**Who needs it**
- Operators of warehouses, kitchens and small factories whose staff push loaded trolleys all day. They run the carts themselves and pay for the repairs.
- Product: a low, battery-powered cargo cart that follows the person who leads it. Middle price range.

**Load and size**
- Payload 100 kg, spread over the load surface, which is at most 450 mm high.
- Takes a standard 600 x 400 mm crate, loaded by hand from above.
- At most 720 mm wide, 1,150 mm long and 820 mm high.
- Empty mass at most 50 kg, for a two-person lift.

**Driving**
- 1.5 m/s, with 500 W of installed drive power.
- Starts, climbs and holds fully loaded on a 5 degree ramp.
- 15 km a charge on level floor.
- Electrics at 25.2 V nominal; the sites' chargers give 29.4 V, 5 A.

**Safety**
- Stops when the operator stops leading it.
- Anything the operator holds comes free at 40 N.
- Stops within 1 m on the level if power fails.
- Watches for obstacles ahead.
- Latching emergency stop to ISO 13850, which survives a 250 N blow.
- The top of the load enclosure survives a 250 N push lengthwise.

**Use and repair**
- Dry indoor floors with the odd puddle; no hosing down.
- One person can roll a dead cart away.
- The site's own technician changes a drive wheel within an hour with hand tools.
- Bent or worn parts can be replaced singly.

**Making**
- 200 carts a year.
- The maker is a small sheet-metal and machine shop. It can't pay for large moulding tools, and fitters assemble by hand.

**Design reasoning**

**1. What the ramp and the stop ask**

I take 150 kg gross: 100 kg of load and the 50 kg limit.

- Ramp: 150 x 9.81 x sin 5° = 128 N, plus 29 N of rolling drag at 2%. On two driven wheels of 100 mm radius that is 7.9 Nm each, or 11.6 Nm while gaining 0.5 m/s².
- Speed: 1.5 m/s is 143 rpm.
- Holding on the ramp: 6.4 Nm a wheel.

**2. Steer with the drive wheels**

Two driven wheels stand near the leading end, 544 mm apart, with two swivel casters behind. Unequal wheel speeds steer the cart, and opposite ones turn it about the middle of its axle. A steered axle would need an actuator, a linkage and room for the wheels to swing. The 200 mm wheels lead because they meet floor joints better than 100 mm casters. With a centred load they carry about 60% of the weight. At a friction of 0.5 that gives 440 N of grip, against 360 N at peak torque.

**3. Follow a line, not a signal**

A radio tag or camera must estimate where the operator is, and must tell a lost signal from a standing person. A thin pulled line gives distance and bearing directly, and letting go is itself a command.

- A 2 m draw-wire encoder rides on an arm that swings ±55° on two 608 bearings. A magnet in the pivot faces an angle sensor.
- The line's last guide is a ceramic eye 156 mm from the pivot. Its 3 N pull gives up to 0.47 Nm to turn the arm.
- The rubber buffer on which the ring parks holds the eye in the arm nose with a split shank, so that both pull out. Bonded in, they would scrap the nose with them.
- With less than 1.3 m of line out, the reel's switch opens the driver's enable. With the hand up to 0.95 m high, that keeps the end rail 1 m behind it: 0.7 m to stop on the level, and 0.2 s at full speed for the brakes to shut. At 0.5 m the cart would run into the operator's heels.
- The ring's clasp parts at 40 N. A 6 mm stainless rod guards the slot's upper edge. As a plain beam between its legs it sees 40 x 372 / 4 = 3.7 Nm, or 175 MPa, against 205 MPa yield.

**4. Put the motor in the wheel**

A geared motor has only 40 mm between tyre and side plate, so it would reach deep into the bay. It also adds gears that wear. I choose an outer-rotor hub motor of 250 W, 8 Nm rated and 18 Nm peak. It draws 34 A at peak, and the driver gives 40 A.

- The rotor runs on a 6203 and a 6004, 43 mm apart, with the tyre's middle between them.
- The tyre has an aluminium rim of its own, held on the hub's face by six M4 screws. It slides off past the skirt while the motor stays. Vulcanised on the hub, a worn tyre would take the motor's housing with it.
- The fixed axle is C45, 20 mm with a 10 mm bore for the cable. A wheel load of 441 N, 70 mm from the clamp's edge, gives 31 Nm and 46 MPa where the flat starts.
- The clamp's cap bears on that flat and takes the motor's torque.
- A spring-applied 12 Nm brake holds each wheel without power. A latching lever frees it, so a dead cart can be pushed.

**5. One clamp carries wheel, brake and toe**

Each clamp block hangs under the motor beam, placed by two dowels 32 mm apart, one in a 6.03 mm hole and one in a 6.06 mm slot. The play allows about 0.08° of toe. Four M8 screws hold the unit, so it drops out downward as a whole.

**6. A welded tray for the frame**

A bolted extrusion frame would need a joint at every corner. Laser-cut steel suits the shop better: a 2 mm floor, 2.5 mm side plates, two bent beams and four 25 mm tubes. The casters stand at y ±198, almost under the side plates at ±207, so their beam hardly bends. The closed floor also cools the motor driver.

**7. A rack that can be mended pipe by pipe**

A welded rack has fewer pieces, but one bent rail would scrap it. I use 20 mm ribbed aluminium pipe in bought clamp connectors.

- Six cross pipes lie 152 mm apart, with their tops at 392 mm. If a 100 kg crate rests on three of them, each takes 333 N over 400 mm: 35 Nm. With a 12 mm bore the core alone sees 96 MPa. The rails' 14.6 mm bore would give 159 MPa, too near the yield of 6063, so the cross pipes are thick-walled 6061.
- Under an even load each half of a long rail takes 83 x (76 + 228) mm = 25 Nm at its post, about 115 MPa on the core alone.
- Four posts pass the load to the frame. The side posts are bolted to the ends of a steel tube, 20 x 2, welded through both side plates. If they carried everything, 500 N x 103 mm gives 111 MPa, against 235 MPa yield. A 3 mm wall would see 86 MPa, but weigh 0.2 kg more.

**8. A skin without moulding dies**

Injection tools for an 890 mm body don't pay at 200 a year, and bent sheet can't follow the crowned corners. Eight shells of 3 mm ABS are vacuum formed and trimmed. The upper covers hang from the deck frame. The lower band is screwed to the floor through bushes, so the ABS isn't squeezed.

**9. Power, stops and cables**

- The pack is seven lithium cells in series, 25.2 V and 20 Ah. A 40 A fuse and a contactor feed the driver. A resistor burns braking energy when the pack is full.
- The stop button breaks both the contactor's coil and the driver's enable. It stands on a pod at the rear. A hollow strut behind it ends 1 mm from the caster beam, which takes a hard blow.
- Power cables run mainly on the right of the bay and signals on the left. Each motor cable drops through beam and floor into its axle.
- Four ultrasonic sensors and a laser scanner watch for obstacles. The scanner looks out through the line's slot.

**Making**

- Frame, shelf and deck: laser-cut sheet, bent where needed, and sawn tube; the frame is welded, then powder coated.
- Hubs: sand cast, with both seats turned in one chucking. Axles: turned, hardened under the seal and ground.
- Tyres: vulcanised on turned aluminium rims. Wheel caps: injection moulded, since that tool is small.
- Control panel, arm nose, pull ring and outrigger cups: sintered nylon, with no tool.
- Rack pipes: sawn and anodised.
- Bought: motor parts, brakes, bearings, casters, connectors, battery, driver, sensors and switches.

**Assembly and service**

1. Weld and coat the frame.
2. Build each wheel, brake and clamp on the bench; lift them on to the beam; bolt on the casters.
3. Fit driver, electronics plate and tether sensor; lay the harness.
4. Fit front bumper and skirts, then the deck frame; slide the covers under it; fit the rear bumper last. It comes off first when the rear cover is removed.
5. Strap in the battery, close the lid, lay the mat and bolt the rack, with its posts, to the frame.

The battery lifts out under the rack after the mat, four lid screws and two strap screws.

**Check against the brief**

- 100 kg, spread: met; 115 MPa in the long rails against 170 MPa yield, and 333 N on a side post's tee that holds 500 N. All of it in one crate is harder on the long rails: with two of its three pipes on one side of the post, 167 x (76 + 228) mm = 51 Nm gives 230 MPa. They must be thick-walled 6061 too, unless the end posts' help is shown to suffice; to be tested.
- Crate and load height: met; 473 mm clear between uprights, 392 mm high.
- Size: met; about 647 mm wide, 735 mm high, and 1,010 mm long with the ring parked.
- Mass: to be weighed. The budget is 45 kg, but the pieces together come near 50. What the contact strip, the second stop button and the rack's changes, all asked for in this list, add to that has to be saved elsewhere.
- Speed and power: met; 2 x 250 W, and 250 W at 8 Nm is 298 rpm, against 143. Ramp: a start takes 11.6 of 18 Nm peak, but a long climb is to be tested, since 7.9 of 8 Nm rated leaves no thermal margin. Slantwise, unequal thrust must also hold 128 N x 202 mm, so one wheel needs over 9 Nm, for a short time only.
- 15 km: to be tested. Of 504 Wh, rolling takes 29 N x 15 km = 121 Wh before losses, and two 18 W brakes take 100 Wh in 2.8 hours.
- Voltage and charger: met; seven cells have 25.2 V nominal and 29.4 V when full, and the charge socket takes 5 A.
- Stop on power failure: 240 N gives 1.6 m/s² and 0.7 m, plus the brakes' delay; to be tested. Holding on 5 degrees: met, 12 Nm against 6.4 straight up and about 8 slantwise.
- Stopping with the operator: to be tested. Letting go trips the reel's switch. If the operator just stands still, the controller slows the cart first; should it fail, the switch acts with 1 m left, and the brakes need 0.7 m and their delay. That leaves 0.7 m of line to follow by, and at 0.5 m/s² the cart falls 2.25 m behind someone who sets off at 1.5 m/s at once. So the operator has to gather pace with the cart; otherwise the clasp parts and the cart stops. At 1 m/s² the controller needs 1.1 m to stop from full speed, so if the operator halts at once, the switch trips and the brakes end the stop. Down a 5 degree ramp 240 - 128 = 112 N gives only 0.75 m/s², and full speed takes 1.5 m plus the delay: the cart would reach the operator. The controller must hold it to 1 m/s there, which takes 0.7 m and 0.2 m for the delay; should it fail in that too, nothing else keeps the cart off, so a speed limit in the driver itself has to be worked out.
- 40 N release: not shown, since the clasp is rated at just 40 N. Its scatter is to be tested, and its detent set to suit.
- Obstacles: missed on contact, since there is no contact strip; scanner and sonars are to be tested. A strip must run across the front, on bumper and end rail, and open the driver's enable. From full speed the cart still runs on 0.7 m after a touch, so scanner and sonars must first slow it until it stops within the strip's give. That give, the speed that suits it, the strip's fixing and its cable's way from the rail into the bay have to be worked out. The model after this text lacks the strip, the second stop button, the rack's changes and the screws or clips asked for here, and all of them must be in it before release.
- Emergency stop: missed at the front, since the only button is at the rear; its conformity and the 250 N blow are to be tested. A second, wired in series and braced as well as the first, must stand at the front, where the operator, who walks more than 1 m ahead, reaches it in one step. A place clear of the tether's swing, the brace and the cable's way have to be worked out.
- 250 N on the rack: missed. As a cantilever each upright sees 21 Nm, which the pipe bears at 97 MPa; but at the pipe's 10 mm radius that asks a grip of 2,100 N, and a tee holds 500 N. Lengthwise stays for the uprights have to be worked out; the connectors' grip is then to be tested.
- Floor water: a splash wall, and side plates that are shut beside the tyres, shield the bay; to be tested.
- Dead cart: met; with both levers latched, 29 N of rolling drag is left on the level.
- Wheel change in an hour: to be tested.
- Parts replaced singly: met for rack pipes, covers, casters, tyres with their rims, and the line's eye and buffer, though a new eye also needs a new plug crimped on the line; missed for the control panel, tail lenses, sensor sleeves and outrigger cups, which are bonded to the covers, and for the welded frame. The bonded parts need screws or clips instead of glue; how these hold in curved ABS 3 mm thick has to be worked out. So has a way to draw the wheel bearings, which are glued in, without harm to the magnets. For the buyer: may a bent frame be replaced whole?
- Price: not costed.
- Known limit: a loaded cart won't climb a 10 mm sill from rest. The casters alone need about 440 N, and the motors give 360 N. The buyer must say whether the sites have such sills; if so, the cart needs stronger motors and larger casters.

design.py (build123d, millimetres) builds the pieces and their assembly, and ends with product, the parts list, where each made piece names the folder of its shop programs. Its other words: bodies: what moves as one, the first standing still; joins: how the copies of a body hold; joints: a tree, each at 0 in the pose drawn; stops: copies that meet at the end of a range; couples: gears, screws, belts and cables; rolls: how it runs on the floor; cables: drawn only; order: each copy with the way it comes from, and how far; show: about six seconds of the product at work; along: threaded on before the wire is fixed; carries: the load of its use; yearly: how many are made in a year; spec: the ratings, loads, sizes and flows of such a product; drives: what moves each axis; tools: tool points with their payload. Part 1 of 4:

FILE: design.py
"""A 100 kg cart with two hub motors that follows the pull of a tether."""

import functools
import math

from build123d import *


# Body: X forward, Y to the left. An inset is measured inward from the outline at the belt line.
HALF_L, HALF_W, CORNER_R, CROWN_R = 445, 303, 105, 1000
SKIRT_Z, BELT_Z, DECK_Z = 100, 162, 256
WALL, SEAM = 3, 1
CORNER_Y = HALF_W - CORNER_R
CROWN_ANGLE = math.asin(CORNER_Y / (CROWN_R - CORNER_R))
CORNER_X = HALF_L - CROWN_R + (CROWN_R - CORNER_R) * math.cos(CROWN_ANGLE)
COVER_Z = BELT_Z + SEAM
SHOULDER = ((2, 150), (15, 210), (37, DECK_Z))  # inset and height of three points of its arc
RIM_INSET, RIM_R, LEDGE_INSET, FLANGE_INSET, LEDGE_Z = 47, 4, 49, 72, 250
BAND_R, BAND_TOP_Z, BAND_EDGE_R, BAND_FLANGE = 130, 165, 7, 50
COVER_SEAM_X, BAND_SEAM_X = -283, -262
AXLE_X, WHEEL_R, TRACK_Y = 202, 100, 272
ARCH_Z, ARCH_R, FLARE_R, FLARE_EDGE_R, FLARE_GAP, DRAFT = 94, 117, 144, 4, 1.5, 1.2
SLOT_Y, SLOT_Z = 197, 195
SONAR_Y, SONAR_Z, SLEEVE_D, SONAR_D, SLEEVE_L = 190, 227, 22, 18, 26
SONAR_INSET, SLEEVE_MITRE, SLEEVE_CLOCK = 22, 27, 24
LAMP_PITCH, LAMP_Z, LAMP_D = 38, 137, 10
LENS_H, LENS_X, LENS_Y, LENS_DEPTH = 24, 265, 156, 9
CUP_L, CUP_H, CUP_Z, CUP_INSET, CUP_WALL = 86, 28, 237, 41.5, 1.6
CUP_LIP_W, CUP_LIP_GAP, CUP_LIP_T, CUP_PLAY = 2.5, 0.4, 1.1, 1.2
PANEL_W, PANEL_H, PANEL_Z, PANEL_X, PANEL_R, POD_X = 260, 56, 206, 398, 8, 437
POD_Y = (PANEL_H - PANEL_W) / 2
PANEL_LAP, STRUT_GAP, STRUT_Z = 10, 1, 142  # the panel's flange; its strut's play to the caster beam, and lower edge
DEVICE_D, DEVICE_Y = 22, (POD_Y, -POD_Y, 42, -42)  # stop button, main switch, gauge, charge socket
GLUE, BOND, FORMED_PLAY = 0.1, 0.18, 0.06  # play of a bonded tube, of a bonded printed piece, and under a head on a formed face
DECK_T, DECK_INSET, MAT_T, MAT_INSET = 4, 50, 2, 48.5
RIB_PITCH, RIB_DEPTH = 8, 0.7
LID, LID_R, LID_SCREW_Y, INSERT_HOLE = (650, 368), 10, 120, 5.5
COVER_SCREW_INSET, BAND_SCREW_INSET = 61, 39
END_SCREW_Y, END_SCREW_X, SIDE_SCREW_X = (-170, -60, 60, 170), 300, (-240, -70, 70, 175)
BUMPER_SCREW_Y, SKIRT_SCREW_X = (-180, -65, 65, 180), (-212, -116, 28, AXLE_X + 129)
BUSH_D, BUSH_FLANGE, BUSH_HOLE = 9, (15, 1), 9.5
EYE_X, EYE_COLLAR, EYE_HOLE = (-236, -92, 52), (13, 5), 14.5

# Chassis
FLOOR_Z, FLOOR_T, FLOOR_INSET, EDGE_BREAK = SKIRT_Z + WALL, 2, 28, 0.3
BAY_Z = FLOOR_Z + FLOOR_T
SIDE_Y, SIDE_T, FRAME_X = 207, 2.5, 340
BAY_Y = SIDE_Y - SIDE_T
WINDOWS = ((-285, 70, 196, 56), (-175, 100, 182, 72), (-20, 170, 168, 72))  # x, length, z, height
SPLASH_X, SPLASH_T, SPLASH_H, SPLASH_LIP, GROMMET_Z, GROMMET_D = -237, 1.5, 50, 17, 178, 14
TUBE, TUBE_WALL, TUBE_X, DECK_SCREW_Y = 25, 1.5, (-327.5, -110, 110, 327.5), 195
BEAM_H, MOTOR_BEAM_T, MOTOR_BEAM_W, MOTOR_BEAM_Z, BEAM_WINDOW = 25, 4, 96, 125, (50, 230)
CASTER_BEAM_T, CASTER_BEAM_W, CASTER_BEAM_Y = 3, 108, 250
BRACKET_L, BRACKET_W, BRACKET_T, BRACKET_Z, GUSSET_L = 54, 40, 8, 238, 32
CLAMP_W, CLAMP_L, CLAMP_BOLTS, CLAMP_CAP_T, CLAMP_GAP = 70, 60, (50, 40), 12, 1
CLAMP_Y, CLAMP_SCREW_X, NOTCH_W, CABLE_SLOT = 172, 25, 76, (24, 92)  # the slot's width, and the y of its inner end
DOWEL_D, DOWEL_L, DOWEL_X, DOWEL_HOLES = 6, 14, 16, (5.98, 6.03)  # in the block, in the beam
DOWEL_SLOT_W, DOWEL_SLOT_TRAVEL = 6.06, 2  # in the beam, for each block's front dowel
RIVET_NUT_D = 7

# Casters
CASTER_X, CASTER_Y, CASTER_R, CASTER_W, TRAIL, CASTER_TURN = -300, 198, 50, 32, 32, -20
CASTER_H, CASTER_PLATE, CASTER_BOLTS, FORK_W = 128, (85, 100, 3), (60, 80), 44

# Drive wheel: Z runs outward along the axle from the middle of the tyre
TYRE_W, TREAD_R, HUB_R, HUB_FACE, HUB_BACK, HUB_FLOOR = 50, 15, 76, 24, -25, 19.5
BOND_W, TYRE_HEEL, KEY_Z, KEY_W, KEY_DEPTH = 42, 3, 7, 5, 1
TYRE_RIM_R, TYRE_RIM_BORE_R, TYRE_RIM_T, RIM_SCREW_R, RIM_SCREWS, HUB_WAIST = 79, 64, 3, 70, 6, (72, -10, 12)  # the waist's radius and its two ends
CAP_R, CAP_RING_R, CAP_SPIGOT_R = 55, 47, 15
RING_R, MAGNET_R, MAGNET_T, STATOR_R, STATOR_BORE_R, POLES, TEETH = 68, 63.6, 3, 60, 34, 30, 27
STACK = (-17, 13)
OUTER_BEARING, OUTER_BEARING_Z, WAVE_T, BOSS_R = (17, 40, 12, 24.4), 9, 1.2, 26  # 6203
INNER_BEARING, INNER_BEARING_Z = (20, 42, 12, 27), -34  # 6004
SEAL, SEAL_Z = (20, 28, 4), -39
COVER_T, COVER_PILOT, COVER_SCREW_R, COVER_SCREWS, COVER_RIBS, COVER_POCKET = 5, 2, 72, 6, 6, 3.5
NOSE_R, NOSE_FLATS, NOSE = 20, 34, (-44, -37.5)
ENCODER_BORE, ENCODER_PILOT, SLOT_MOUTH, HALL_SLOTS, HALL_R = 46, 1.5, 2.4, (3, 6, 9), 59
SHAFT_END, SHAFT_BORE, SHAFT_FLAT, COLLAR_D, SEAT_D, LEAD_SLOT = -131, 10, 8.5, 25, 22, (-21, -5, 8)
FLAT_END, MOTOR_CABLE_D, CORE_WIRE_D = CLAMP_Y + CLAMP_L / 2 - TRACK_Y, 8, 2.4
CARRIER_WEB, CARRIER_RIM_R, SPOKES = (-4, 8), 30, 3
PRESS, BEARING_PRESS, PIVOT_PRESS, SEAT_PRESS, SLIP = 0.04, 0.01, 0.008, 0.02, 0.03
BRAKE_R, BRAKE_BORE_R, BRAKE_SCREW_R, BRAKE_BACK, BRAKE_COIL, BRAKE_FRONT = 50, 29, 44, -58, -47.5, -34
BRAKE_DISC, DISC_R, DISC_PLAY, SPLINE_R, SPLINE_DEPTH, SPLINES = (-43.5, -38.5), 39, 0.15, 28, 2, 18
BRAKE_PLATE_T, SPIGOT_H, PILOT_D, PILOT_H, FLANGE_SCREW = 6, 2, 28, 3, 15
BLOCK_END = TRACK_Y + BRAKE_BACK - BRAKE_PLATE_T - CLAMP_Y
LEVER_GROOVE, LEVER_GROOVE_R, LEVER_L, LEVER_DROP, LEVER_TRAVEL, LUG_W, LUG_R = (-55, -51), 47, 122, 14, 20, 16, 57

# Rack
PIPE_D, CORE_D, RIB_W, FITTING_D = 20, 17, 8, 24.5
PIPE_BORE, CROSS_BORE, RIB_NECK, RIB_LAND_R = 14.6, 12, 6.4, 8.7
RACK_X, RACK_Y, RACK_Z, RACK_H = 470, 310, 382, 340
POST_X, UPRIGHT_Y, CROSS_PIPES = 380, 250, 6
CROSS_X = [-POST_X + k * 2 * POST_X / (CROSS_PIPES - 1) for k in range(CROSS_PIPES)]
TEE_SET, TEE_L, JAW_L, JAW_W, ELBOW_SET, ELBOW_L, ELBOW_COLLAR, BRACE_REACH = 12, 26, 20, 14, 16, 33, (26, 5), 62
GUARD_RISE, SIDE_GUARD_L, END_GUARD_L, END_CLAMP_Y, CAP_T = 30, 570, 280, 92, 2
OUTRIGGER_Z, OUTRIGGER_WALL, SPIGOT_L, SPIGOT_PLAY, LOCK_Z = 236, 2, 36, 0.3, 274
STUB_L, STUB_SPIGOT, COPE_DEPTH, PLUG_L = 12, 10, 4, 22
OUTRIGGER_Y = RACK_Y - PIPE_D / 2 - STUB_L
SIDE_POST_Z = OUTRIGGER_Z - JAW_L / 2

# Tether sensor
SHELF_T, SHELF_X, SHELF_Y, SHELF_INSET, SHELF_POSTS = 2, 258, 200, 6, ((275, 150), (370, 110))
SHELF_Z = BELT_Z - SHELF_T
ROD_D, ROD_Z, ROD_INSET, ROD_Y, ROD_BEND_R, ROD_END_X, ROD_THREAD, TAB_X, TAB_W = 6, 191.5, 13, 186, 10, 375, 19, 385, 22
PIVOT_X, PIVOT_BEARING, HOUSING_D, HOUSING_L, HOUSING_SCREW_R = 285, (8, 22, 7, 12.5), 44, 24, 16.5  # 608
HEAD_D, HEAD_SCREW, PIVOT_L, CLIP_D, CLIP_T = 22, 6.5, 20, 7.6, 0.8
CLIP_Z, CLIP_GROOVE, MAGNET_SEAT = -2 * PIVOT_BEARING[2] - 0.05, 0.9, (6.1, 2)
ARM_Z, ARM_T, ARM_L, ARM_W, ARM_WINDOW, SWING, ARM_POSE, STOP_R, STOP_D = 180, 4, 148, 24, (68, 122, 6), 55, -20, 70, 10
EYE_Z, EYE_D, EYE_L, EYE_BORE, TIP_L, TIP_SCREW, TIP_WEB = 175, 6, 8, 2, 22, (138, 7), 6
BUFFER_R, BUFFER_L, BUFFER_CONE, BUFFER_SLIT, BUFFER_SHANK_R, LINE_D = 6, 10, 4, 2, 4.5, 0.6
EYE_OUT = ARM_L + EYE_L
REEL_X, REEL_SIZE, REEL_SCREW, OUTLET_H, DRUM_R = -40, (46, 44, 38), 16, 11, 14
SCANNER_X, SCANNER_HEAD_D, SCANNER_HEAD_H, SCANNER_SCREW_Y = 385, 36, 12, 25
LINE_IN, LINE_OUT, LINE_L = 27, 805, 2000  # from the eye to the ring: seated, in the hand, and at the line's end
RING_TILT, RING_ROLL, RING_L, RING_W, RING_D, BALL_D = 47, -12, 56, 84, 9, 24
CLASP_D, CLASP_L, STEM_D, STEM_L, GRIP_D, GRIP_L = 8, 13, 4, 6, 7, 12

# Electrics
BATTERY, BATTERY_X, TRAY_T, TRAY_LIP, TRAY_L, PACK_PLAY = (78, 260, 95), -54, 1.5, 22, 160, 0.5
PACK_Z, PACK_PLUG_X, PACK_PLUG_H, HANDLE = BAY_Z + TRAY_T, -27, 70, (60, 90, 26, 14)  # the handle's pocket, and its bar
STRAP_T, STRAP_W, STRAP_FOOT, FOAM_T, FOAM_GAP = 1.5, 30, 24, 6, 4
DRIVER, DRIVER_X, DRIVER_SCREWS, DRIVER_PLUG_X = (92, 150, 31), 102, (60, 166), 34
MOTOR_PLUG_Y, MOTOR_PLUG, BRAKE_PLUG_Y, DRIVER_PLUG_Y = 25, (15, 24), 58, (-62, -38, -18, 40)  # resistor, plus, minus, CAN
RESISTOR, RESISTOR_X, RESISTOR_Y = (64, 30, 24), 95, -150
PLATE, PLATE_X, PLATE_LIFT, PLATE_SCREWS = (108, 380, 3), -180, 6, (84, 360)
PLATE_Z = BAY_Z + PLATE_LIFT + PLATE[2]
BOARD, BOARD_Y, BOARD_SCREWS, STANDOFF_L = (96, 130, 1.6), 100, (86, 120), 12
BOARD_Z = PLATE_Z - PLATE[2] + STANDOFF_L
SOCKET_X, SOCKET_PITCH, SOCKETS = 38, 13, 8  # two rows on the controller
SADDLE_WINDOW, HARNESS_Y, HARNESS_Z = 22, 170, 205
UNIT_Y, UNIT_SCREW_X = (-8, -75, -140), 42  # converter, contactor, fuse holder
CHARGE_FUSE_Y, CHARGE_FUSE_SCREW_X = 177, 26

# Standard fasteners by thread size
PITCH = {3: 0.5, 4: 0.7, 5: 0.8, 6: 1, 8: 1.25}
CLEAR = {3: 3.4, 4: 4.5, 5: 5.5, 6: 6.6, 8: 9}
CAP_HEAD = {3: 5.5, 4: 7, 5: 8.5, 8: 13}
BUTTON_HEAD = {3: (5.7, 1.65), 4: (7.6, 2.2), 5: (9.5, 2.75)}
SUNK_HEAD = {4: 9, 5: 11.2}
CLINCH = {4: (5.4, 7.9, 2), 5: (6.4, 8.7, 2), 6: (8.7, 11, 4), 8: (10.5, 12.7, 5.5)}  # hole, body, height
NUT = {6: (10, 5.2, 5.2), 8: (13, 6.8, 9.2)}  # across flats, height, height with insert

UP = (Align.CENTER, Align.CENTER, Align.MIN)
DOWN = (Align.CENTER, Align.CENTER, Align.MAX)
BOTH = (-1, 1)


def polar(radius, degrees):
    return radius * math.cos(math.radians(degrees)), radius * math.sin(math.radians(degrees))


def grid(size, x=0, y=0):
    """The four corners of a hole pattern."""
    return [(x + i * size[0] / 2, y + j * size[1] / 2) for i in BOTH for j in BOTH]


def crown_x(y, inset):
    """How far forward the crowned end lies at y."""
    return HALF_L - CROWN_R + math.sqrt((CROWN_R - inset) ** 2 - y**2)


def band_inset(z):
    return BAND_R - math.sqrt(BAND_R**2 - (z - BAND_TOP_Z) ** 2)


END_SCREWS = [(crown_x(y, COVER_SCREW_INSET), y) for y in END_SCREW_Y] + [(END_SCREW_X, s * (HALF_W - COVER_SCREW_INSET)) for s in BOTH]
COVER_HOLES = [(e * x, e * y) for e in (1, -1) for x, y in END_SCREWS] + [(x, s * (HALF_W - COVER_SCREW_INSET)) for s in BOTH for x in SIDE_SCREW_X]
DECK_HOLES = [(x, s * DECK_SCREW_Y) for x in TUBE_X for s in BOTH]
LID_HOLES = [(x, s * LID_SCREW_Y) for x in TUBE_X[1:3] for s in BOTH]
BUMPER_SCREWS = [(crown_x(y, BAND_SCREW_INSET), y) for y in BUMPER_SCREW_Y]
SKIRT_SCREW_Y = HALF_W - BAND_SCREW_INSET
BAND_HOLES = [(e * x, e * y) for e in (1, -1) for x, y in BUMPER_SCREWS] + [(x, s * SKIRT_SCREW_Y) for s in BOTH for x in SKIRT_SCREW_X]
EYE_HOLES = [(x, s * SKIRT_SCREW_Y) for s in BOTH for x in EYE_X]
DRIVER_HOLES, PLATE_HOLES = grid(DRIVER_SCREWS, DRIVER_X), grid(PLATE_SCREWS, PLATE_X)
RESISTOR_HOLES = [(RESISTOR_X + s * UNIT_SCREW_X, RESISTOR_Y) for s in BOTH]
SHELF_HOLES = [(x, s * y) for x, y in SHELF_POSTS for s in BOTH]
CLAMP_HOLES = [p for s in BOTH for p in grid(CLAMP_BOLTS, AXLE_X, s * CLAMP_Y)]
DOWELS = [(AXLE_X + e * DOWEL_X, s * CLAMP_Y) for s in BOTH for e in BOTH]
REAR_DOWELS, FRONT_DOWELS = DOWELS[::2], DOWELS[1::2]
CASTER_HOLES = [p for s in BOTH for p in grid(CASTER_BOLTS, CASTER_X, s * CASTER_Y)]
BRAKE_HOLES = [polar(BRAKE_SCREW_R, 30 + 120 * k) for k in range(3)]
FLANGE_HOLES = [(s * FLANGE_SCREW, FLANGE_SCREW) for s in BOTH]
CAP_HOLES = [(s * CLAMP_SCREW_X, 0) for s in BOTH]
HALL_ANGLES = [(slot + 0.5) * 360 / TEETH for slot in HALL_SLOTS]
HUB_HOLES = [polar(COVER_SCREW_R, 360 / COVER_SCREWS * k) for k in range(COVER_SCREWS)]
RIM_HOLES = [polar(RIM_SCREW_R, 360 / RIM_SCREWS * (k + 0.5)) for k in range(RIM_SCREWS)]
STOP_ANGLE = SWING + math.degrees(math.asin((ARM_W + STOP_D) / 2 / STOP_R))
STOP_HOLES = [(PIVOT_X + polar(STOP_R, STOP_ANGLE)[0], s * polar(STOP_R, STOP_ANGLE)[1]) for s in BOTH]
STRAP_SCREW_Y = BATTERY[1] / 2 + STRAP_T + STRAP_FOOT - 8
STRAP_HOLES = [(BATTERY_X, s * STRAP_SCREW_Y) for s in BOTH]
TIP_HOLES = [(TIP_SCREW[0], s * TIP_SCREW[1]) for s in BOTH]
SLEEVE_X = crown_x(SONAR_Y, SONAR_INSET)
UNIT_HOLES = [(s * UNIT_SCREW_X, y) for y in UNIT_Y for s in BOTH] + [(s * CHARGE_FUSE_SCREW_X, CHARGE_FUSE_Y) for s in BOTH]


# ---------------------------------------------------------------- outlines and sections of the skin


def end_line(x0):
    """The belt line round one end, from x0 on the right side to x0 on the left."""
    x, y = CORNER_X + CORNER_R * math.cos(CROWN_ANGLE), CORNER_Y + CORNER_R * math.sin(CROWN_ANGLE)
    with BuildLine(mode=Mode.PRIVATE) as line:
        Line((x0, -HALF_W), (CORNER_X, -HALF_W))
        RadiusArc((CORNER_X, -HALF_W), (x, -y), -CORNER_R)
        ThreePointArc((x, -y), (HALF_L, 0), (x, y))
        RadiusArc((x, y), (CORNER_X, HALF_W), -CORNER_R)
        Line((CORNER_X, HALF_W), (x0, HALF_W))
    return line.wire()


@functools.cache
def plan(inset):
    """The body's outline from above."""
    r = CORNER_R - inset
    x, y = CORNER_X + r * math.cos(CROWN_ANGLE), CORNER_Y + r * math.sin(CROWN_ANGLE)
    with BuildSketch(mode=Mode.PRIVATE) as outline:
        with BuildLine():
            for s in BOTH:
                Line((-CORNER_X, s * (HALF_W - inset)), (CORNER_X, s * (HALF_W - inset)))
                ThreePointArc((s * x, -y), (s * (HALF_L - inset), 0), (s * x, y))
                for e in BOTH:
                    RadiusArc((e * CORNER_X, s * (HALF_W - inset)), (e * x, s * y), e * s * r)
        make_face()
    return outline.sketch


def flank(x):
    """The plane across the right side at x, whose coordinates are inset and height."""
    return Plane(origin=(x, -HALF_W, 0), x_dir=(0, 1, 0), z_dir=(1, 0, 0))


@functools.cache
def shoulder_section(depth=0):
    """All that lies inside the upper covers' face, or depth further in: shoulder, rim and the deck's ledge."""
    with BuildSketch(mode=Mode.PRIVATE) as section:
        with BuildLine():
            ThreePointArc(*SHOULDER)
            Polyline(SHOULDER[2], (RIM_INSET, DECK_Z), (LEDGE_INSET, LEDGE_Z), (CORNER_R - 5, LEDGE_Z), (CORNER_R - 5, SHOULDER[0][1]), SHOULDER[0])
        make_face()
        fillet(section.vertices().group_by(Axis.Y)[-1], RIM_R)
        if depth:
            offset(amount=-depth)
    return section.sketch


@functools.cache
def band_section(depth=0, top=BELT_Z + 15):
    """All that lies inside the lower band's face, or depth further in."""
    with BuildSketch(mode=Mode.PRIVATE) as section:
        with BuildLine():
            ThreePointArc((band_inset(top), top), (band_inset(LAMP_Z), LAMP_Z), (band_inset(SKIRT_Z), SKIRT_Z))
            Polyline((band_inset(SKIRT_Z), SKIRT_Z), (CORNER_R - 5, SKIRT_Z), (CORNER_R - 5, top), (band_inset(top), top))
        make_face()
        fillet(section.vertices().group_by(Axis.Y)[0].sort_by(Axis.X)[0], BAND_EDGE_R)
        if depth:
            offset(amount=-depth)
    return section.sketch


def wall_section(section, inset, low, high, outer=0, inner=WALL):
    """The part of a section's wall that lies between two heights and outside an inset."""
    with BuildSketch(mode=Mode.PRIVATE) as wall:
        add(section(outer))
        add(section(inner), mode=Mode.SUBTRACT)
        with Locations((-5, low)):
            Rectangle(inset + 5, high - low, align=Align.MIN, mode=Mode.INTERSECT)
    return wall.sketch


def cover_section():
    return wall_section(shoulder_section, FLANGE_INSET, COVER_Z, DECK_Z + 1)


def bumper_section():
    return wall_section(band_section, BAND_FLANGE, SKIRT_Z - 1, BELT_Z)


def arch_cut(radius):
    """The room of a wheel arch, through the whole width."""
    with BuildPart(mode=Mode.PRIVATE) as cut:
        with Locations((AXLE_X, 0, ARCH_Z)):
            Cylinder(radius, 2 * HALF_W + 20, rotation=(90, 0, 0))
    return cut.part


def post_notch():
    """Open inward, so that an end cover slides off past its post."""
    with BuildSketch(mode=Mode.PRIVATE) as notch:
        with Locations((POST_X - PIPE_D / 2, 0)):
            SlotCenterToCenter(PIPE_D, PIPE_D + 4)
    return notch.sketch


def lens_end(x, gap=0):
    """The tail lens from the side, with its rounded tip at x and its body toward +X."""
    with BuildSketch(mode=Mode.PRIVATE) as side:
        with Locations((x - gap, COVER_Z - LENS_H)):
            Rectangle(HALF_L, 2 * LENS_H + gap, align=Align.MIN)
        fillet(side.vertices().group_by(Axis.Y)[-1].sort_by(Axis.X)[0], LENS_H * 0.75 + gap)
    return side.sketch


# ---------------------------------------------------------------- covers: vacuum-formed ABS, trimmed on the mill


def make_front_cover():
    with BuildPart() as cover:
        sweep(flank(AXLE_X + SEAM / 2) * cover_section(), end_line(AXLE_X + SEAM / 2))
        add(arch_cut(FLARE_R + FLARE_GAP), mode=Mode.SUBTRACT)
        with BuildSketch(Plane.YZ.offset(HALF_L)) as face:
            with Locations((0, SLOT_Z)):
                RectangleRounded(2 * SLOT_Y, 2 * (SLOT_Z - BELT_Z), 5.5, align=(Align.CENTER, Align.MAX))
            with Locations([(s * SONAR_Y, SONAR_Z) for s in BOTH]):
                Circle(SLEEVE_D / 2 + GLUE)
        extrude(amount=-FLANGE_INSET, mode=Mode.SUBTRACT)
        extrude(Plane.XY.offset(LEDGE_Z) * post_notch(), WALL + 0.5, both=True, mode=Mode.SUBTRACT)
        with Locations([(x, y, LEDGE_Z) for x, y in END_SCREWS]):
            Cylinder(INSERT_HOLE / 2, 2 * WALL + 1, mode=Mode.SUBTRACT)
    return cover.part


def make_rear_cover():
    """Drawn with its end toward +X, like the front cover."""
    with BuildPart() as cover:
        sweep(flank(SEAM / 2 - COVER_SEAM_X) * cover_section(), end_line(SEAM / 2 - COVER_SEAM_X))
        with BuildSketch(Plane.YZ.offset(HALF_L)):
            with Locations((0, PANEL_Z)):
                RectangleRounded(PANEL_W + 2 * BOND, PANEL_H + 2 * BOND, PANEL_R + BOND)
            with Locations([(s * SONAR_Y, SONAR_Z) for s in BOTH]):
                Circle(SLEEVE_D / 2 + GLUE)
        extrude(amount=-FLANGE_INSET, mode=Mode.SUBTRACT)
        with Locations([(0, s * (LENS_Y - GLUE + HALF_W / 2), COVER_Z) for s in BOTH]):
            Box(2 * HALF_L, HALF_W, 2 * (LENS_H + GLUE), mode=Mode.SUBTRACT)
        extrude(Plane.XY.offset(LEDGE_Z) * post_notch(), WALL + 0.5, both=True, mode=Mode.SUBTRACT)
        with Locations([(x, y, LEDGE_Z) for x, y in END_SCREWS]):
            Cylinder(INSERT_HOLE / 2, 2 * WALL + 1, mode=Mode.SUBTRACT)
    return cover.part


def side_cover_openings():
    """Seen from the right: wheel arch, the tail lens's tip and the outrigger's cup."""
    with BuildSketch(mode=Mode.PRIVATE) as openings:
        add(lens_end(LENS_X, SEAM / 2))
        mirror(about=Plane.YZ, mode=Mode.REPLACE)
        with Locations((AXLE_X, ARCH_Z)):
            Circle(FLARE_R + FLARE_GAP)
        with Locations((0, CUP_Z)):
            Ellipse(CUP_L / 2 + BOND, CUP_H / 2 + BOND)
    return openings.sketch


@functools.cache
def make_right_side_cover():
    with BuildPart() as cover:
        extrude(flank(COVER_SEAM_X + SEAM / 2) * cover_section(), AXLE_X - COVER_SEAM_X - SEAM, dir=(1, 0, 0))
        extrude(Plane.XZ.offset(HALF_W) * side_cover_openings(), CUP_INSET + GLUE, dir=(0, 1, 0), mode=Mode.SUBTRACT)
        with Locations([(x, COVER_SCREW_INSET - HALF_W, LEDGE_Z) for x in SIDE_SCREW_X]):
            Cylinder(INSERT_HOLE / 2, 2 * WALL + 1, mode=Mode.SUBTRACT)
    return cover.part


def make_left_side_cover():
    with BuildPart() as cover:
        add(make_right_side_cover())
        mirror(about=Plane.XZ, mode=Mode.REPLACE)
    return cover.part


def make_front_bumper():
    with BuildPart() as bumper:
        sweep(flank(CORNER_X - 5) * bumper_section(), end_line(CORNER_X - 5))
        add(arch_cut(FLARE_R + FLARE_GAP), mode=Mode.SUBTRACT)
        with BuildSketch(Plane.YZ.offset(HALF_L + 1)):
            with Locations((0, LAMP_Z)), GridLocations(LAMP_PITCH, 0, 3, 1):
                Circle(LAMP_D / 2)
        extrude(amount=-BAND_FLANGE, mode=Mode.SUBTRACT)
        with Locations([(x, y, SKIRT_Z) for x, y in BUMPER_SCREWS]):
            Cylinder(BUSH_HOLE / 2, 2 * WALL + 1, mode=Mode.SUBTRACT)
    return bumper.part


def make_rear_bumper():
    """Drawn with its end toward +X."""
    with BuildPart() as bumper:
        sweep(flank(SEAM / 2 - BAND_SEAM_X) * bumper_section(), end_line(SEAM / 2 - BAND_SEAM_X))
        with Locations([(x, y, SKIRT_Z) for x, y in BUMPER_SCREWS]):
            Cylinder(BUSH_HOLE / 2, 2 * WALL + 1, mode=Mode.SUBTRACT)
    return bumper.part


@functools.cache
def skirt_body(depth=0, x0=BAND_SEAM_X - 20):
    """The right skirt as a solid, or what lies depth inside it: the band, and the flare that rises from it round the wheel."""
    with BuildPart(mode=Mode.PRIVATE) as body:
        with BuildSketch(Plane.XZ.offset(HALF_W + 1)) as side:
            with Locations((x0, SKIRT_Z - 10)):
                Rectangle(AXLE_X - x0, BELT_Z - depth - SKIRT_Z + 10, align=Align.MIN)
            with Locations((AXLE_X, ARCH_Z)):
                Circle(FLARE_R - depth)
            fillet([v for v in side.vertices() if abs(v.Y - BELT_Z + depth) < 0.01 and v.X > x0 + 1], FLARE_EDGE_R + depth)
        extrude(amount=-BAND_FLANGE - 16, taper=-DRAFT)
        extrude(flank(x0 - 1) * band_section(depth, DECK_Z), HALF_L - x0, dir=(1, 0, 0), mode=Mode.INTERSECT)
        rims = [e for f in body.faces() if f.geom_type == GeomType.CYLINDER and f.bounding_box().max.Y < 5 * WALL + FLARE_R / 8 - HALF_W for e in f.edges()]
        fillet([e for e in rims if e.bounding_box().max.Z > SKIRT_Z + depth + 0.5 and e.bounding_box().size.X > 0.01 and (e.geom_type != GeomType.LINE or e.center().Z > LAMP_Z)], FLARE_EDGE_R - depth)
    return body.part


def skirt_core(depth=WALL):
    """The skirt's inside. Its foot has draft, and meets the floor along the floor's edge."""
    with BuildPart(mode=Mode.PRIVATE) as core:
        add(skirt_body(depth, BAND_SEAM_X - 30))
        extrude(core.faces().filter_by(Plane.XY).sort_by(Axis.Z)[0], 1.5)
        split(bisect_by=Plane(origin=(0, FLOOR_INSET - HALF_W, FLOOR_Z)).rotated((-DRAFT, 0, 0)), keep=Keep.TOP)
    return core.part


@functools.cache
def make_right_skirt():
    with BuildPart() as skirt:
        add(skirt_body())
        add(skirt_core(), mode=Mode.SUBTRACT)
        with Locations((BAND_SEAM_X + SEAM / 2, BAND_FLANGE - HALF_W, 0)):
            Box(2 * HALF_L, 2 * BAND_FLANGE, DECK_Z, align=(Align.MIN, Align.MAX, Align.MIN), mode=Mode.INTERSECT)
        add(arch_cut(ARCH_R), mode=Mode.SUBTRACT)
        for d, places in ((BUSH_HOLE, SKIRT_SCREW_X), (EYE_HOLE, EYE_X)):
            with Locations([(x, -SKIRT_SCREW_Y, SKIRT_Z) for x in places]):
                Cylinder(d / 2, 2 * WALL + 1, mode=Mode.SUBTRACT)
    return skirt.part


def make_left_skirt():
    with BuildPart() as skirt:
        add(make_right_skirt())
        mirror(about=Plane.XZ, mode=Mode.REPLACE)
    return skirt.part


def strip_section():
    """The light strip's place on the back of the lens."""
    with BuildSketch(mode=Mode.PRIVATE) as strip:
        with Locations((LENS_DEPTH + 4, COVER_Z + LENS_H / 2)):
            Rectangle(2, 10, align=(Align.MIN, Align.CENTER))
    return strip.sketch


@functools.cache
def make_left_lens():
    """Drawn like the rear cover, with the tail toward +X."""
    with BuildSketch() as section:
        add(shoulder_section())
        with Locations((0, COVER_Z)):
            Rectangle(LENS_DEPTH + 4, LENS_H, align=Align.MIN, mode=Mode.INTERSECT)
    with BuildPart() as lens:
        sweep(flank(LENS_X - 5) * section.sketch, end_line(LENS_X - 5))
        extrude(Plane.XZ * lens_end(LENS_X), HALF_W + 1, dir=(0, -1, 0), mode=Mode.INTERSECT)
        split(bisect_by=Plane.XZ.offset(LENS_Y), keep=Keep.TOP)
    return lens.part


def make_right_lens():
    with BuildPart() as lens:
        add(make_left_lens())
        mirror(about=Plane.XZ, mode=Mode.REPLACE)
    return lens.part


def make_light_strip():
    """Bought; bent to the lens, and the same either way up."""
    with BuildPart() as strip:
        sweep(flank(LENS_X + 15) * strip_section(), end_line(LENS_X + 15))
        split(bisect_by=Plane.XZ.offset(LENS_Y + 10), keep=Keep.TOP)
    return strip.part


def make_cup():
    """Lines the oval opening in a side cover, from which the outrigger comes; its lip covers the trimmed edge."""
    floor = Plane.XZ.offset(HALF_W - CUP_INSET)
    with BuildPart() as cup:
        with BuildSketch(floor):
            with Locations((0, CUP_Z)):
                Ellipse(CUP_L / 2 + CUP_LIP_W, CUP_H / 2 + CUP_LIP_W)
        extrude(amount=CUP_INSET)
        extrude(flank(-CUP_L) * shoulder_section(-CUP_LIP_GAP), 2 * CUP_L, dir=(1, 0, 0), mode=Mode.SUBTRACT)
        with BuildSketch(floor):
            with Locations((0, CUP_Z)):
                Ellipse(CUP_L / 2, CUP_H / 2)
        extrude(amount=CUP_INSET)
        with BuildSketch(floor.offset(CUP_WALL)):
            with Locations((0, CUP_Z)):
                Ellipse(CUP_L / 2 - CUP_WALL, CUP_H / 2 - CUP_WALL)
        extrude(amount=CUP_INSET, mode=Mode.SUBTRACT)
        extrude(flank(-CUP_L) * shoulder_section(-CUP_LIP_GAP - CUP_LIP_T), 2 * CUP_L, dir=(1, 0, 0), mode=Mode.INTERSECT)
        with Locations((0, CUP_INSET - HALF_W, OUTRIGGER_Z)):
            Cylinder(PIPE_D / 2 + CUP_PLAY, 3 * CUP_WALL, rotation=(90, 0, 0), mode=Mode.SUBTRACT)
    return cup.part


def make_control_panel():
    """A recess in the rear cover for switch, gauge and socket, and a pod that sets the stop button clear of the bumper, free for a palm.
    Its flange is bonded to the cover's inside. The pod runs on inward as a hollow strut, which bears on the caster beam when the button is struck"""
    top, beam_x = PANEL_Z + PANEL_H / 2, CASTER_BEAM_W / 2 - CASTER_X + STRUT_GAP
    with BuildPart() as panel:
        sweep(flank(CORNER_X - 5) * wall_section(shoulder_section, RIM_INSET, COVER_Z, top + PANEL_LAP + 1, WALL + BOND, 2 * WALL + BOND), end_line(CORNER_X - 5))
        with BuildSketch(Plane.YZ.offset(beam_x)):
            with Locations((0, PANEL_Z)):
                RectangleRounded(PANEL_W + 2 * PANEL_LAP, PANEL_H + 2 * PANEL_LAP, PANEL_R + PANEL_LAP)
        extrude(amount=HALF_L - beam_x, mode=Mode.INTERSECT)
        with BuildSketch(Plane.YZ.offset(PANEL_X)):
            with Locations((0, PANEL_Z)):
                RectangleRounded(PANEL_W, PANEL_H, PANEL_R)
        extrude(amount=HALF_L - PANEL_X)
        with BuildSketch(Plane.YZ.offset(PANEL_X + WALL)):
            with Locations((0, PANEL_Z)):
                RectangleRounded(PANEL_W - 4, PANEL_H - 4, PANEL_R - 2)
        extrude(amount=HALF_L - PANEL_X, mode=Mode.SUBTRACT)
        sweep(flank(CORNER_X - 5) * shoulder_section(), end_line(CORNER_X - 5), mode=Mode.INTERSECT)
        with BuildSketch(Plane.YZ.offset(PANEL_X)):
            with Locations((POD_Y, PANEL_Z)):
                RectangleRounded(PANEL_H, PANEL_H, PANEL_R)
        extrude(amount=POD_X - PANEL_X)
        with BuildSketch(Plane.YZ.offset(PANEL_X)):
            with Locations((POD_Y, PANEL_Z)):
                RectangleRounded(PANEL_H - 2 * WALL, PANEL_H - 2 * WALL, PANEL_R - WALL)
        extrude(amount=POD_X - WALL - PANEL_X, mode=Mode.SUBTRACT)
        for inset, mode in ((0, Mode.ADD), (WALL, Mode.SUBTRACT)):
            for x, height in ((PANEL_X, PANEL_H), (beam_x, top - STRUT_Z)):
                with BuildSketch(Plane.YZ.offset(x)):
                    with Locations((POD_Y, top - height / 2)):
                        RectangleRounded(PANEL_H - 2 * inset, height - 2 * inset, PANEL_R - inset)
            loft(ruled=True, mode=mode)
        with Locations([(PANEL_X, y, PANEL_Z) for y in DEVICE_Y]):
            Cylinder(DEVICE_D / 2 + 0.2, POD_X - PANEL_X, rotation=(0, 90, 0), align=UP, mode=Mode.SUBTRACT)
    return panel.part


def make_sensor_sleeve():
    """Its mouth, at the origin, is mitred to lie flush with the shoulder. Tapped M18 x 1 for the sonar."""
    with BuildPart() as sleeve:
        with BuildSketch(Plane.XY.offset(-SLEEVE_L)):
            Circle(SLEEVE_D / 2)
            Circle(SONAR_D / 2, mode=Mode.SUBTRACT)
        extrude(amount=2 * SLEEVE_L)
        split(bisect_by=Plane.XY.rotated((0, SLEEVE_MITRE, 0)), keep=Keep.BOTTOM)
    return sleeve.part


def make_deck_lid():
    """Comes off under the rack, and opens the whole bay"""
    with BuildPart() as lid:
        add(drilled_plate(*LID, DECK_T, LID_R, [(s * (LID[0] / 2 - 40), 0) for s in BOTH], 22))  # finger holes
        with Locations([(x, y, DECK_T) for x, y in LID_HOLES]):
            CounterSinkHole(CLEAR[5] / 2, SUNK_HEAD[5] / 2, counter_sink_angle=90)
    return lid.part


def make_deck():
    """The frame round the lid, from which the upper covers hang."""
    with BuildPart() as deck:
        with BuildSketch():
            add(plan(DECK_INSET))
            RectangleRounded(LID[0] + 2 * SEAM, LID[1] + 2 * SEAM, LID_R + SEAM, mode=Mode.SUBTRACT)
        extrude(amount=DECK_T, dir=(0, 0, 1))
        with Locations([(s * POST_X, 0, DECK_T) for s in BOTH]):
            Hole(PIPE_D / 2 + 0.5)
        for d, holes in ((4, COVER_HOLES), (5, DECK_HOLES)):
            with Locations([(x, y, DECK_T) for x, y in holes]):
                CounterSinkHole(CLEAR[d] / 2, SUNK_HEAD[d] / 2, counter_sink_angle=90)
    return deck.part


@functools.cache
def mat_grooves():
    count = 2 * round((HALF_L + HALF_W) / 2 / RIB_PITCH * 1.2) + 1
    with BuildSketch(mode=Mode.PRIVATE) as grooves:
        with Locations(Rot(0, 0, -45)), GridLocations(0, RIB_PITCH, 1, count):
            Rectangle(3 * HALF_L, RIB_PITCH / 2)
    return grooves.sketch


def make_mat():
    with BuildPart() as mat:
        extrude(plan(MAT_INSET), MAT_T, dir=(0, 0, 1))
        with BuildSketch(Plane.XY.offset(MAT_T)):
            add(mat_grooves())
            add(plan(MAT_INSET + 4), mode=Mode.INTERSECT)
        extrude(amount=RIB_DEPTH, dir=(0, 0, -1), mode=Mode.SUBTRACT)
        with Locations([(s * POST_X, 0, MAT_T) for s in BOTH]):
            Hole(PIPE_D / 2 + 0.5)
        with Locations([(s * (POST_X + PIPE_D), 0, 0) for s in BOTH]):
            Box(2 * PIPE_D, 2, 4 * MAT_T, mode=Mode.SUBTRACT)  # slits, to take it off past the posts
    return mat.part


# ---------------------------------------------------------------- chassis: laser-cut steel and square tube, welded


def make_floor():
    """The openings for casters and drive units, which a hand can reach, have their edges broken on both faces."""
    with BuildPart() as floor:
        with BuildSketch() as sheet:
            add(plan(FLOOR_INSET))
            with Locations([(CASTER_X, s * CASTER_Y) for s in BOTH]):
                RectangleRounded(CASTER_PLATE[0] + 35, CASTER_PLATE[1] + 12, 20, mode=Mode.SUBTRACT)
            for s in BOTH:
                with Locations((AXLE_X, s * (SIDE_Y + 6 + HALF_W / 2))):
                    RectangleRounded(2 * WHEEL_R + 24, HALF_W, 10, mode=Mode.SUBTRACT)
                for width, y, radius in ((2 * BRAKE_R + 4, SIDE_Y, 2), (NOTCH_W, CLAMP_Y - CLAMP_L / 2 - 3, 3), (*CABLE_SLOT, 10)):  # brake, clamp block, motor cable
                    with Locations((AXLE_X, s * (y + HALF_W / 2))):
                        RectangleRounded(width, HALF_W, radius, mode=Mode.SUBTRACT)
                with Locations((AXLE_X + FLARE_R - WALL / 2, s * HALF_W), (AXLE_X + FLARE_R - WALL / 2, s * (HALF_W - 4))):
                    RectangleRounded(11, 2 * BAND_FLANGE, 3, mode=Mode.SUBTRACT)
            for d, holes in ((CLINCH[5][0], BAND_HOLES + DRIVER_HOLES + PLATE_HOLES + STRAP_HOLES + RESISTOR_HOLES), (CLINCH[6][0], EYE_HOLES), (CLEAR[5], SHELF_HOLES)):
                with Locations(holes):
                    Circle(d / 2, mode=Mode.SUBTRACT)
        extrude(amount=FLOOR_T)
    return floor.part


def make_side_plate():
    """Flat, with Y the height above the ground. The drive unit rises into the notch; beside the tyre the plate is shut."""
    web, beam_top, beam_front = CASTER_H + CASTER_BEAM_T, CASTER_H + BEAM_H, CASTER_X + CASTER_BEAM_W / 2
    inside = beam_front - 2 * CASTER_BEAM_T - 1
    with BuildPart() as plate:
        with BuildSketch():
            Polygon((-FRAME_X, web), (inside, web), (inside, beam_top + 0.5), (beam_front + 0.5, beam_top + 0.5),
                    (beam_front + 0.5, BAY_Z + 20), (SPLASH_X - SPLASH_T, BAY_Z), (FRAME_X, BAY_Z), (FRAME_X, LEDGE_Z), (-FRAME_X, LEDGE_Z), align=None)
            with Locations((AXLE_X, MOTOR_BEAM_Z + 0.5)):
                RectangleRounded(NOTCH_W, BEAM_H, 2, align=(Align.CENTER, Align.MAX), mode=Mode.SUBTRACT)
            for x, length, z, height in WINDOWS:
                with Locations((x, z)):
                    RectangleRounded(length, height, 15, mode=Mode.SUBTRACT)
            with Locations((0, OUTRIGGER_Z)):
                Circle(PIPE_D / 2 + 0.2, mode=Mode.SUBTRACT)
            with Locations((AXLE_X, GROMMET_Z)):
                Circle(GROMMET_D / 2, mode=Mode.SUBTRACT)
        extrude(amount=SIDE_T)
    return plate.part


def make_cross_tube():
    """All four are drilled alike; the end tubes' inner holes stay empty."""
    with BuildPart() as tube:
        with BuildSketch(Plane.XZ):
            RectangleRounded(TUBE, TUBE, 2 * TUBE_WALL)
            RectangleRounded(TUBE - 2 * TUBE_WALL, TUBE - 2 * TUBE_WALL, TUBE_WALL, mode=Mode.SUBTRACT)
        extrude(amount=BAY_Y, both=True)
        with Locations([(0, s * y, TUBE / 2) for y in (DECK_SCREW_Y, LID_SCREW_Y) for s in BOTH]):
            Cylinder(RIVET_NUT_D / 2, 2 * TUBE_WALL, align=DOWN, mode=Mode.SUBTRACT)
    return tube.part


def bent(points, thickness):
    """The section of a bent sheet: points along one face, the metal to their left, inside radius one thickness."""
    with BuildSketch(mode=Mode.PRIVATE) as section:
        ways = [(Vector(b) - Vector(a)).normalized() for a, b in zip(points, points[1:])]
        lefts = [Vector(-w.Y, w.X) * thickness for w in ways]
        other = [Vector(points[0]) + lefts[0], *(Vector(p) + a + b for p, a, b in zip(points[1:], lefts, lefts[1:])), Vector(points[-1]) + lefts[-1]]
        with BuildLine():
            Polyline(*points, *other[::-1], close=True)
        make_face()
        for near, far, a, b in zip(points[1:], other[1:], ways, ways[1:]):
            inside, outside = (far, near) if a.cross(b).Z > 0 else (near, far)
            fillet(section.vertices().sort_by_distance(inside)[0], thickness)
            fillet(section.vertices().sort_by_distance(outside)[0], 2 * thickness)
    return section.sketch


def channel_section(width, thickness):
    return Plane.XZ * bent([(-width / 2, BEAM_H), (-width / 2, 0), (width / 2, 0), (width / 2, BEAM_H)], thickness)


def make_motor_beam():
    """A reamed hole places each clamp block; a slot, cut in the same set-up, sets its toe and leaves the dowels' distance free. The motor cables rise through the window."""
    with BuildPart() as beam:
        extrude(channel_section(MOTOR_BEAM_W, MOTOR_BEAM_T), BAY_Y, both=True)
        with BuildSketch():
            RectangleRounded(*BEAM_WINDOW, 15)
            with Locations([(x - AXLE_X, y) for x, y in FRONT_DOWELS]):
                SlotCenterToCenter(DOWEL_SLOT_TRAVEL, DOWEL_SLOT_W)
        extrude(amount=MOTOR_BEAM_T, mode=Mode.SUBTRACT)
        for d, holes in ((CLINCH[8][0], CLAMP_HOLES), (DOWEL_HOLES[1], REAR_DOWELS)):
            with Locations([(x - AXLE_X, y, MOTOR_BEAM_T) for x, y in holes]):
                Hole(d / 2)
    return beam.part


def make_caster_beam():
    with BuildPart() as beam:
        extrude(channel_section(CASTER_BEAM_W, CASTER_BEAM_T), CASTER_BEAM_Y, both=True)
        with Locations([(x - CASTER_X, y, CASTER_BEAM_T) for x, y in CASTER_HOLES]):
            Hole(CLEAR[8] / 2)
    return beam.part


def make_splash_wall():
    """Shuts the bay against what the casters throw up; its lip lies over the caster beam's flange."""
    with BuildPart() as wall:
        extrude(Plane.XZ * bent([(0, 0), (0, SPLASH_H), (-SPLASH_LIP, SPLASH_H)], SPLASH_T), BAY_Y, both=True)
    return wall.part


def make_post_bracket():
    with BuildPart() as bracket:
        with BuildSketch() as sheet:
            Rectangle(BRACKET_L, BRACKET_W, align=(Align.MIN, Align.CENTER))
            fillet(sheet.vertices().group_by(Axis.X)[-1], 12)
            with Locations((POST_X - FRAME_X, 0)):
                Circle(PIPE_D / 4 + 0.15, mode=Mode.SUBTRACT)
        extrude(amount=BRACKET_T)
    return bracket.part


def make_post_gusset():
    """Under a bracket: it takes the post's moment to the tube's bottom wall. Flat, with Y up."""
    high = BRACKET_Z - LEDGE_Z + TUBE
    with BuildPart() as gusset:
        with BuildSketch():
            Polygon((0, 0), (0, -high), (8, -high), (GUSSET_L, -4), (GUSSET_L, 0), align=None)
        extrude(amount=BRACKET_T, dir=(0, 0, 1))
    return gusset.part


def turned(points):
    """A solid of revolution about Z from (radius, z) corners."""
    with BuildPart(mode=Mode.PRIVATE) as solid:
        with BuildSketch(Plane.XZ):
            with BuildLine():
                Polyline(*points, close=True)
            make_face()
        revolve(axis=Axis.Z)
    return solid.part


def post_foot_outline():
    collar, r = DECK_Z - BRACKET_Z - BRACKET_T, (PIPE_BORE - SPIGOT_PLAY) / 2
    return [(0, -BRACKET_T), (PIPE_D / 4 - 0.5, -BRACKET_T), (PIPE_D / 4, 0.5 - BRACKET_T), (PIPE_D / 4, 0), (PIPE_D / 2, 0), (PIPE_D / 2, collar), (r, collar),
            (r, collar + SPIGOT_L - 1), (r - 1, collar + SPIGOT_L), (0, collar + SPIGOT_L)]


def make_post_foot():
    """Welded into its bracket; the end post slips over it and stands on its collar."""
    with BuildPart() as foot:
        add(turned(post_foot_outline()))
        with Locations((0, 0, LOCK_Z - BRACKET_Z - BRACKET_T)):
            Cylinder(5 / 2, PIPE_D, rotation=(0, 90, 0), mode=Mode.SUBTRACT)
    return foot.part


def make_clamp_block():
    """The axle lies along Y at the origin. The outer end, toward -Y, centres the brake plate in a counterbore that is cut with the seat."""
    r = INNER_BEARING[0] / 2
    with BuildPart() as block:
        with BuildSketch(Plane.XZ.offset(-CLAMP_L / 2)):
            with Locations((0, CLAMP_GAP - SHAFT_FLAT)):
                Rectangle(CLAMP_W, MOTOR_BEAM_Z - WHEEL_R + SHAFT_FLAT - CLAMP_GAP, align=(Align.CENTER, Align.MIN))
            Circle(r, mode=Mode.SUBTRACT)
            Rectangle(2 * r, r, align=(Align.CENTER, Align.MAX), mode=Mode.SUBTRACT)
        extrude(amount=CLAMP_L / 2 + BLOCK_END)
        with Locations(Plane.XZ.offset(BLOCK_END)):
            Cylinder(PILOT_D / 2, PILOT_H, align=DOWN, mode=Mode.SUBTRACT)
            Cone(PILOT_D / 2, PILOT_D / 2 + 0.5, 0.5, align=DOWN, mode=Mode.SUBTRACT)
            with Locations(FLANGE_HOLES):
                Cylinder(5 / 2, 14, align=DOWN, mode=Mode.SUBTRACT)
                Cylinder((5 - PITCH[5]) / 2, 16, align=DOWN, mode=Mode.SUBTRACT)
        for d, holes in ((CLEAR[8], grid(CLAMP_BOLTS)), (DOWEL_HOLES[0], [(s * DOWEL_X, 0) for s in BOTH])):
            with Locations(holes):
                Hole(d / 2)
        with Locations([(x, y, CLAMP_GAP - SHAFT_FLAT) for x, y in CAP_HOLES]):
            Cylinder(5 / 2, 14, align=UP, mode=Mode.SUBTRACT)
            Cylinder((5 - PITCH[5]) / 2, 16, align=UP, mode=Mode.SUBTRACT)
    return block.part


def drilled_plate(length, width, thickness, radius, holes, d):
    with BuildPart() as plate:
        with BuildSketch():
            RectangleRounded(length, width, radius)
            with Locations(holes):
                Circle(d / 2, mode=Mode.SUBTRACT)
        extrude(amount=thickness)
    return plate.part


def make_clamp_cap():
    """Bears on the axle's flat, and so takes the motor's torque. Two sunk screws locate it on the block, so that its edge stops the axle; its bolts are drawn to 8 N m."""
    with BuildPart() as cap:
        add(drilled_plate(CLAMP_W, CLAMP_L, CLAMP_CAP_T, 10, grid(CLAMP_BOLTS), CLEAR[8]))
        with Locations([Location((x, y, 0), (180, 0, 0)) for x, y in CAP_HOLES]):
            CounterSinkHole(CLEAR[5] / 2, SUNK_HEAD[5] / 2, counter_sink_angle=90)
    return cap.part


def brake_plate_outline():
    back, boss, spigot, r, bore = BRAKE_BACK - BRAKE_PLATE_T, (PILOT_D - SLIP) / 2, BRAKE_BORE_R - SLIP / 2, BRAKE_R - 1, INNER_BEARING[0] / 2 + 1
    low, high = back - PILOT_H + 0.5, BRAKE_BACK + SPIGOT_H
    return [(bore, low), (boss - 0.5, low), (boss, low + 0.5), (boss, back), (r - 0.5, back), (r, back + 0.5), (r, BRAKE_BACK - 0.5), (r - 0.5, BRAKE_BACK),
            (spigot, BRAKE_BACK), (spigot, high - 0.5), (spigot - 0.5, high), (bore + 1, high), (bore, high - 1)]


def make_brake_plate():
    """Carries the brake on the clamp block: its boss and its spigot centre the brake on the axle. Drawn in the wheel's frame."""
    with BuildPart() as plate:
        add(turned(brake_plate_outline()))
        with Locations([(x, y, BRAKE_BACK + SPIGOT_H) for x, y in FLANGE_HOLES]):
            CounterSinkHole(CLEAR[5] / 2, SUNK_HEAD[5] / 2, counter_sink_angle=90)
        with Locations([(x, y, BRAKE_BACK) for x, y in BRAKE_HOLES]):
            Hole(4 / 2)
    return plate.part


# ---------------------------------------------------------------- drive wheel: an outer-rotor hub motor


def hub_outline():
    """The faces that are turned; the hollow between boss and rim stays as cast. The 6203 is bonded in its seat while the wave spring preloads it."""
    seat, bottom = OUTER_BEARING[1] / 2 + 0.02, OUTER_BEARING_Z + OUTER_BEARING[2] + WAVE_T
    return [(RING_R + 0.5, HUB_BACK), (HUB_R - 0.5, HUB_BACK), (HUB_R, HUB_BACK + 0.5), (HUB_R, HUB_FACE - 1), (HUB_R - 1, HUB_FACE), (CAP_SPIGOT_R, HUB_FACE), (CAP_SPIGOT_R, bottom), (seat, bottom),
            (seat, OUTER_BEARING_Z + 0.5), (seat + 0.5, OUTER_BEARING_Z), (BOSS_R + 2, OUTER_BEARING_Z), (BOSS_R + 2, STACK[1]), (RING_R, STACK[1]), (RING_R, HUB_BACK + 0.5)]


def hub_hollow(low=OUTER_BEARING_Z - 1):
    """Its walls lean 3 degrees, for the sand."""
    lean = (HUB_FLOOR - low) * math.tan(math.radians(3))
    with BuildPart(mode=Mode.PRIVATE) as hollow:
        with BuildSketch(Plane.XZ) as section:
            with BuildLine():
                Polyline((BOSS_R - lean, low), (MAGNET_R + lean, low), (MAGNET_R, HUB_FLOOR), (BOSS_R, HUB_FLOOR), close=True)
            make_face()
            fillet(section.vertices().group_by(Axis.Y)[-1], 4)
        revolve(axis=Axis.Z)
    return hollow.part

def make_hub():
    with BuildPart() as hub:
        add(turned(hub_outline()))
        add(hub_hollow(), mode=Mode.SUBTRACT)
        add(ring(2 * HUB_WAIST[0], 2 * WHEEL_R, HUB_WAIST[1], HUB_WAIST[2]), mode=Mode.SUBTRACT)  # the tyre's rim seats on both sides of this waist
        with Locations([(x, y, HUB_FACE) for x, y in RIM_HOLES]):
            Cylinder(4 / 2, 8, align=DOWN, mode=Mode.SUBTRACT)
            Cylinder((4 - PITCH[4]) / 2, 10, align=DOWN, mode=Mode.SUBTRACT)
        with Locations([(x, y, HUB_BACK) for x, y in HUB_HOLES]):
            Cylinder(4 / 2, 11, align=UP, mode=Mode.SUBTRACT)
            Cylinder((4 - PITCH[4]) / 2, 13, align=UP, mode=Mode.SUBTRACT)
    return hub.part


def cover_pockets():
    """Between the ribs on the cover's inner face."""
    with BuildSketch(mode=Mode.PRIVATE) as pockets:
        Circle(RING_R - 5)
        Circle(CARRIER_RIM_R + 3, mode=Mode.SUBTRACT)
        with PolarLocations(0, COVER_RIBS // 2, angular_range=180):
            Rectangle(2 * RING_R, 4, mode=Mode.SUBTRACT)
        fillet(pockets.vertices(), 5.5)
    return pockets.sketch


def hub_cover_outline():
    seat, back, face, pilot = (INNER_BEARING[1] - SEAT_PRESS) / 2, HUB_BACK - COVER_T, INNER_BEARING_Z + INNER_BEARING[2], HUB_BACK + COVER_PILOT
    rim, top = ENCODER_BORE / 2 - SLIP, face + ENCODER_PILOT
    return [(SEAL[0] / 2 + 1, NOSE[0]), (NOSE_R - 0.5, NOSE[0]), (NOSE_R, NOSE[0] + 0.5), (NOSE_R, NOSE[1]), (BOSS_R, NOSE[1]), (BOSS_R, back), (HUB_R - 0.5, back), (HUB_R, back + 0.5), (HUB_R, HUB_BACK),
            (RING_R - 0.03, HUB_BACK), (RING_R - 0.03, pilot - 0.5), (RING_R - 0.5, pilot), (CARRIER_RIM_R, pilot), (CARRIER_RIM_R, face), (rim, face), (rim, top - 0.3), (rim - 0.3, top), (seat + 0.5, top), (seat, top - 0.5), (seat, INNER_BEARING_Z),
            (SEAL[1] / 2 + 2, INNER_BEARING_Z), (SEAL[1] / 2, INNER_BEARING_Z - 1), (SEAL[1] / 2, SEAL_Z), (SEAL[0] / 2 + 1, SEAL_Z)]


def make_hub_cover():
    """The 6004 is pressed in an N7 seat, with retaining compound against the heat. A pilot centres the encoder ring; the brake's splined hub is pressed on the nose and its two flats."""
    with BuildPart() as cover:
        add(turned(hub_cover_outline()))
        extrude(Plane.XY.offset(HUB_BACK + COVER_PILOT) * cover_pockets(), COVER_POCKET, dir=(0, 0, -1), mode=Mode.SUBTRACT)
        with Locations([(s * (NOSE_FLATS / 2 + 5), 0, NOSE[1]) for s in BOTH]):
            Box(10, 2 * NOSE_R, 10, align=DOWN, mode=Mode.SUBTRACT)
        with Locations(HUB_HOLES):
            Hole(CLEAR[4] / 2)
    return cover.part


def back_iron_outline():
    r = RING_R + PRESS
    return [(MAGNET_R + 0.3, STACK[0]), (r - 0.5, STACK[0]), (r, STACK[0] + 0.5), (r, STACK[1] - 1), (r - 0.6, STACK[1]), (MAGNET_R, STACK[1]), (MAGNET_R, STACK[0] + 0.3)]


def make_back_iron():
    """Knurled, because the hub grows off a smooth fit when the motor is hot."""
    with BuildPart() as iron:
        add(turned(back_iron_outline()))
    return iron.part


def axle_outline(stock=0):
    """The 6203's seat is k5. The 6004's is f6, so that the closed cover slides on with no load on the balls; it is bonded. With stock on them, it is the axle as it leaves the lathe."""
    r, seat, end = INNER_BEARING[0] / 2, (SEAT_D + PRESS) / 2, OUTER_BEARING_Z + OUTER_BEARING[2]
    journal, tip = (INNER_BEARING[0] - SLIP) / 2 + stock, (OUTER_BEARING[0] + BEARING_PRESS) / 2 + stock
    collar = INNER_BEARING_Z + INNER_BEARING[2]
    return [(SHAFT_BORE / 2, SHAFT_END), (r - 1, SHAFT_END), (r - 0.02, SHAFT_END + 2), (r - 0.02, NOSE[0] - 1), (journal, NOSE[0]), (journal, collar), (COLLAR_D / 2, collar), (COLLAR_D / 2, CARRIER_WEB[0]),
            (seat, CARRIER_WEB[0]), (seat, OUTER_BEARING_Z - 0.5), (seat - 0.5, OUTER_BEARING_Z), (tip, OUTER_BEARING_Z), (tip, end - 0.8 - stock), (tip - 0.8 - stock, end), (SHAFT_BORE / 2, end)]
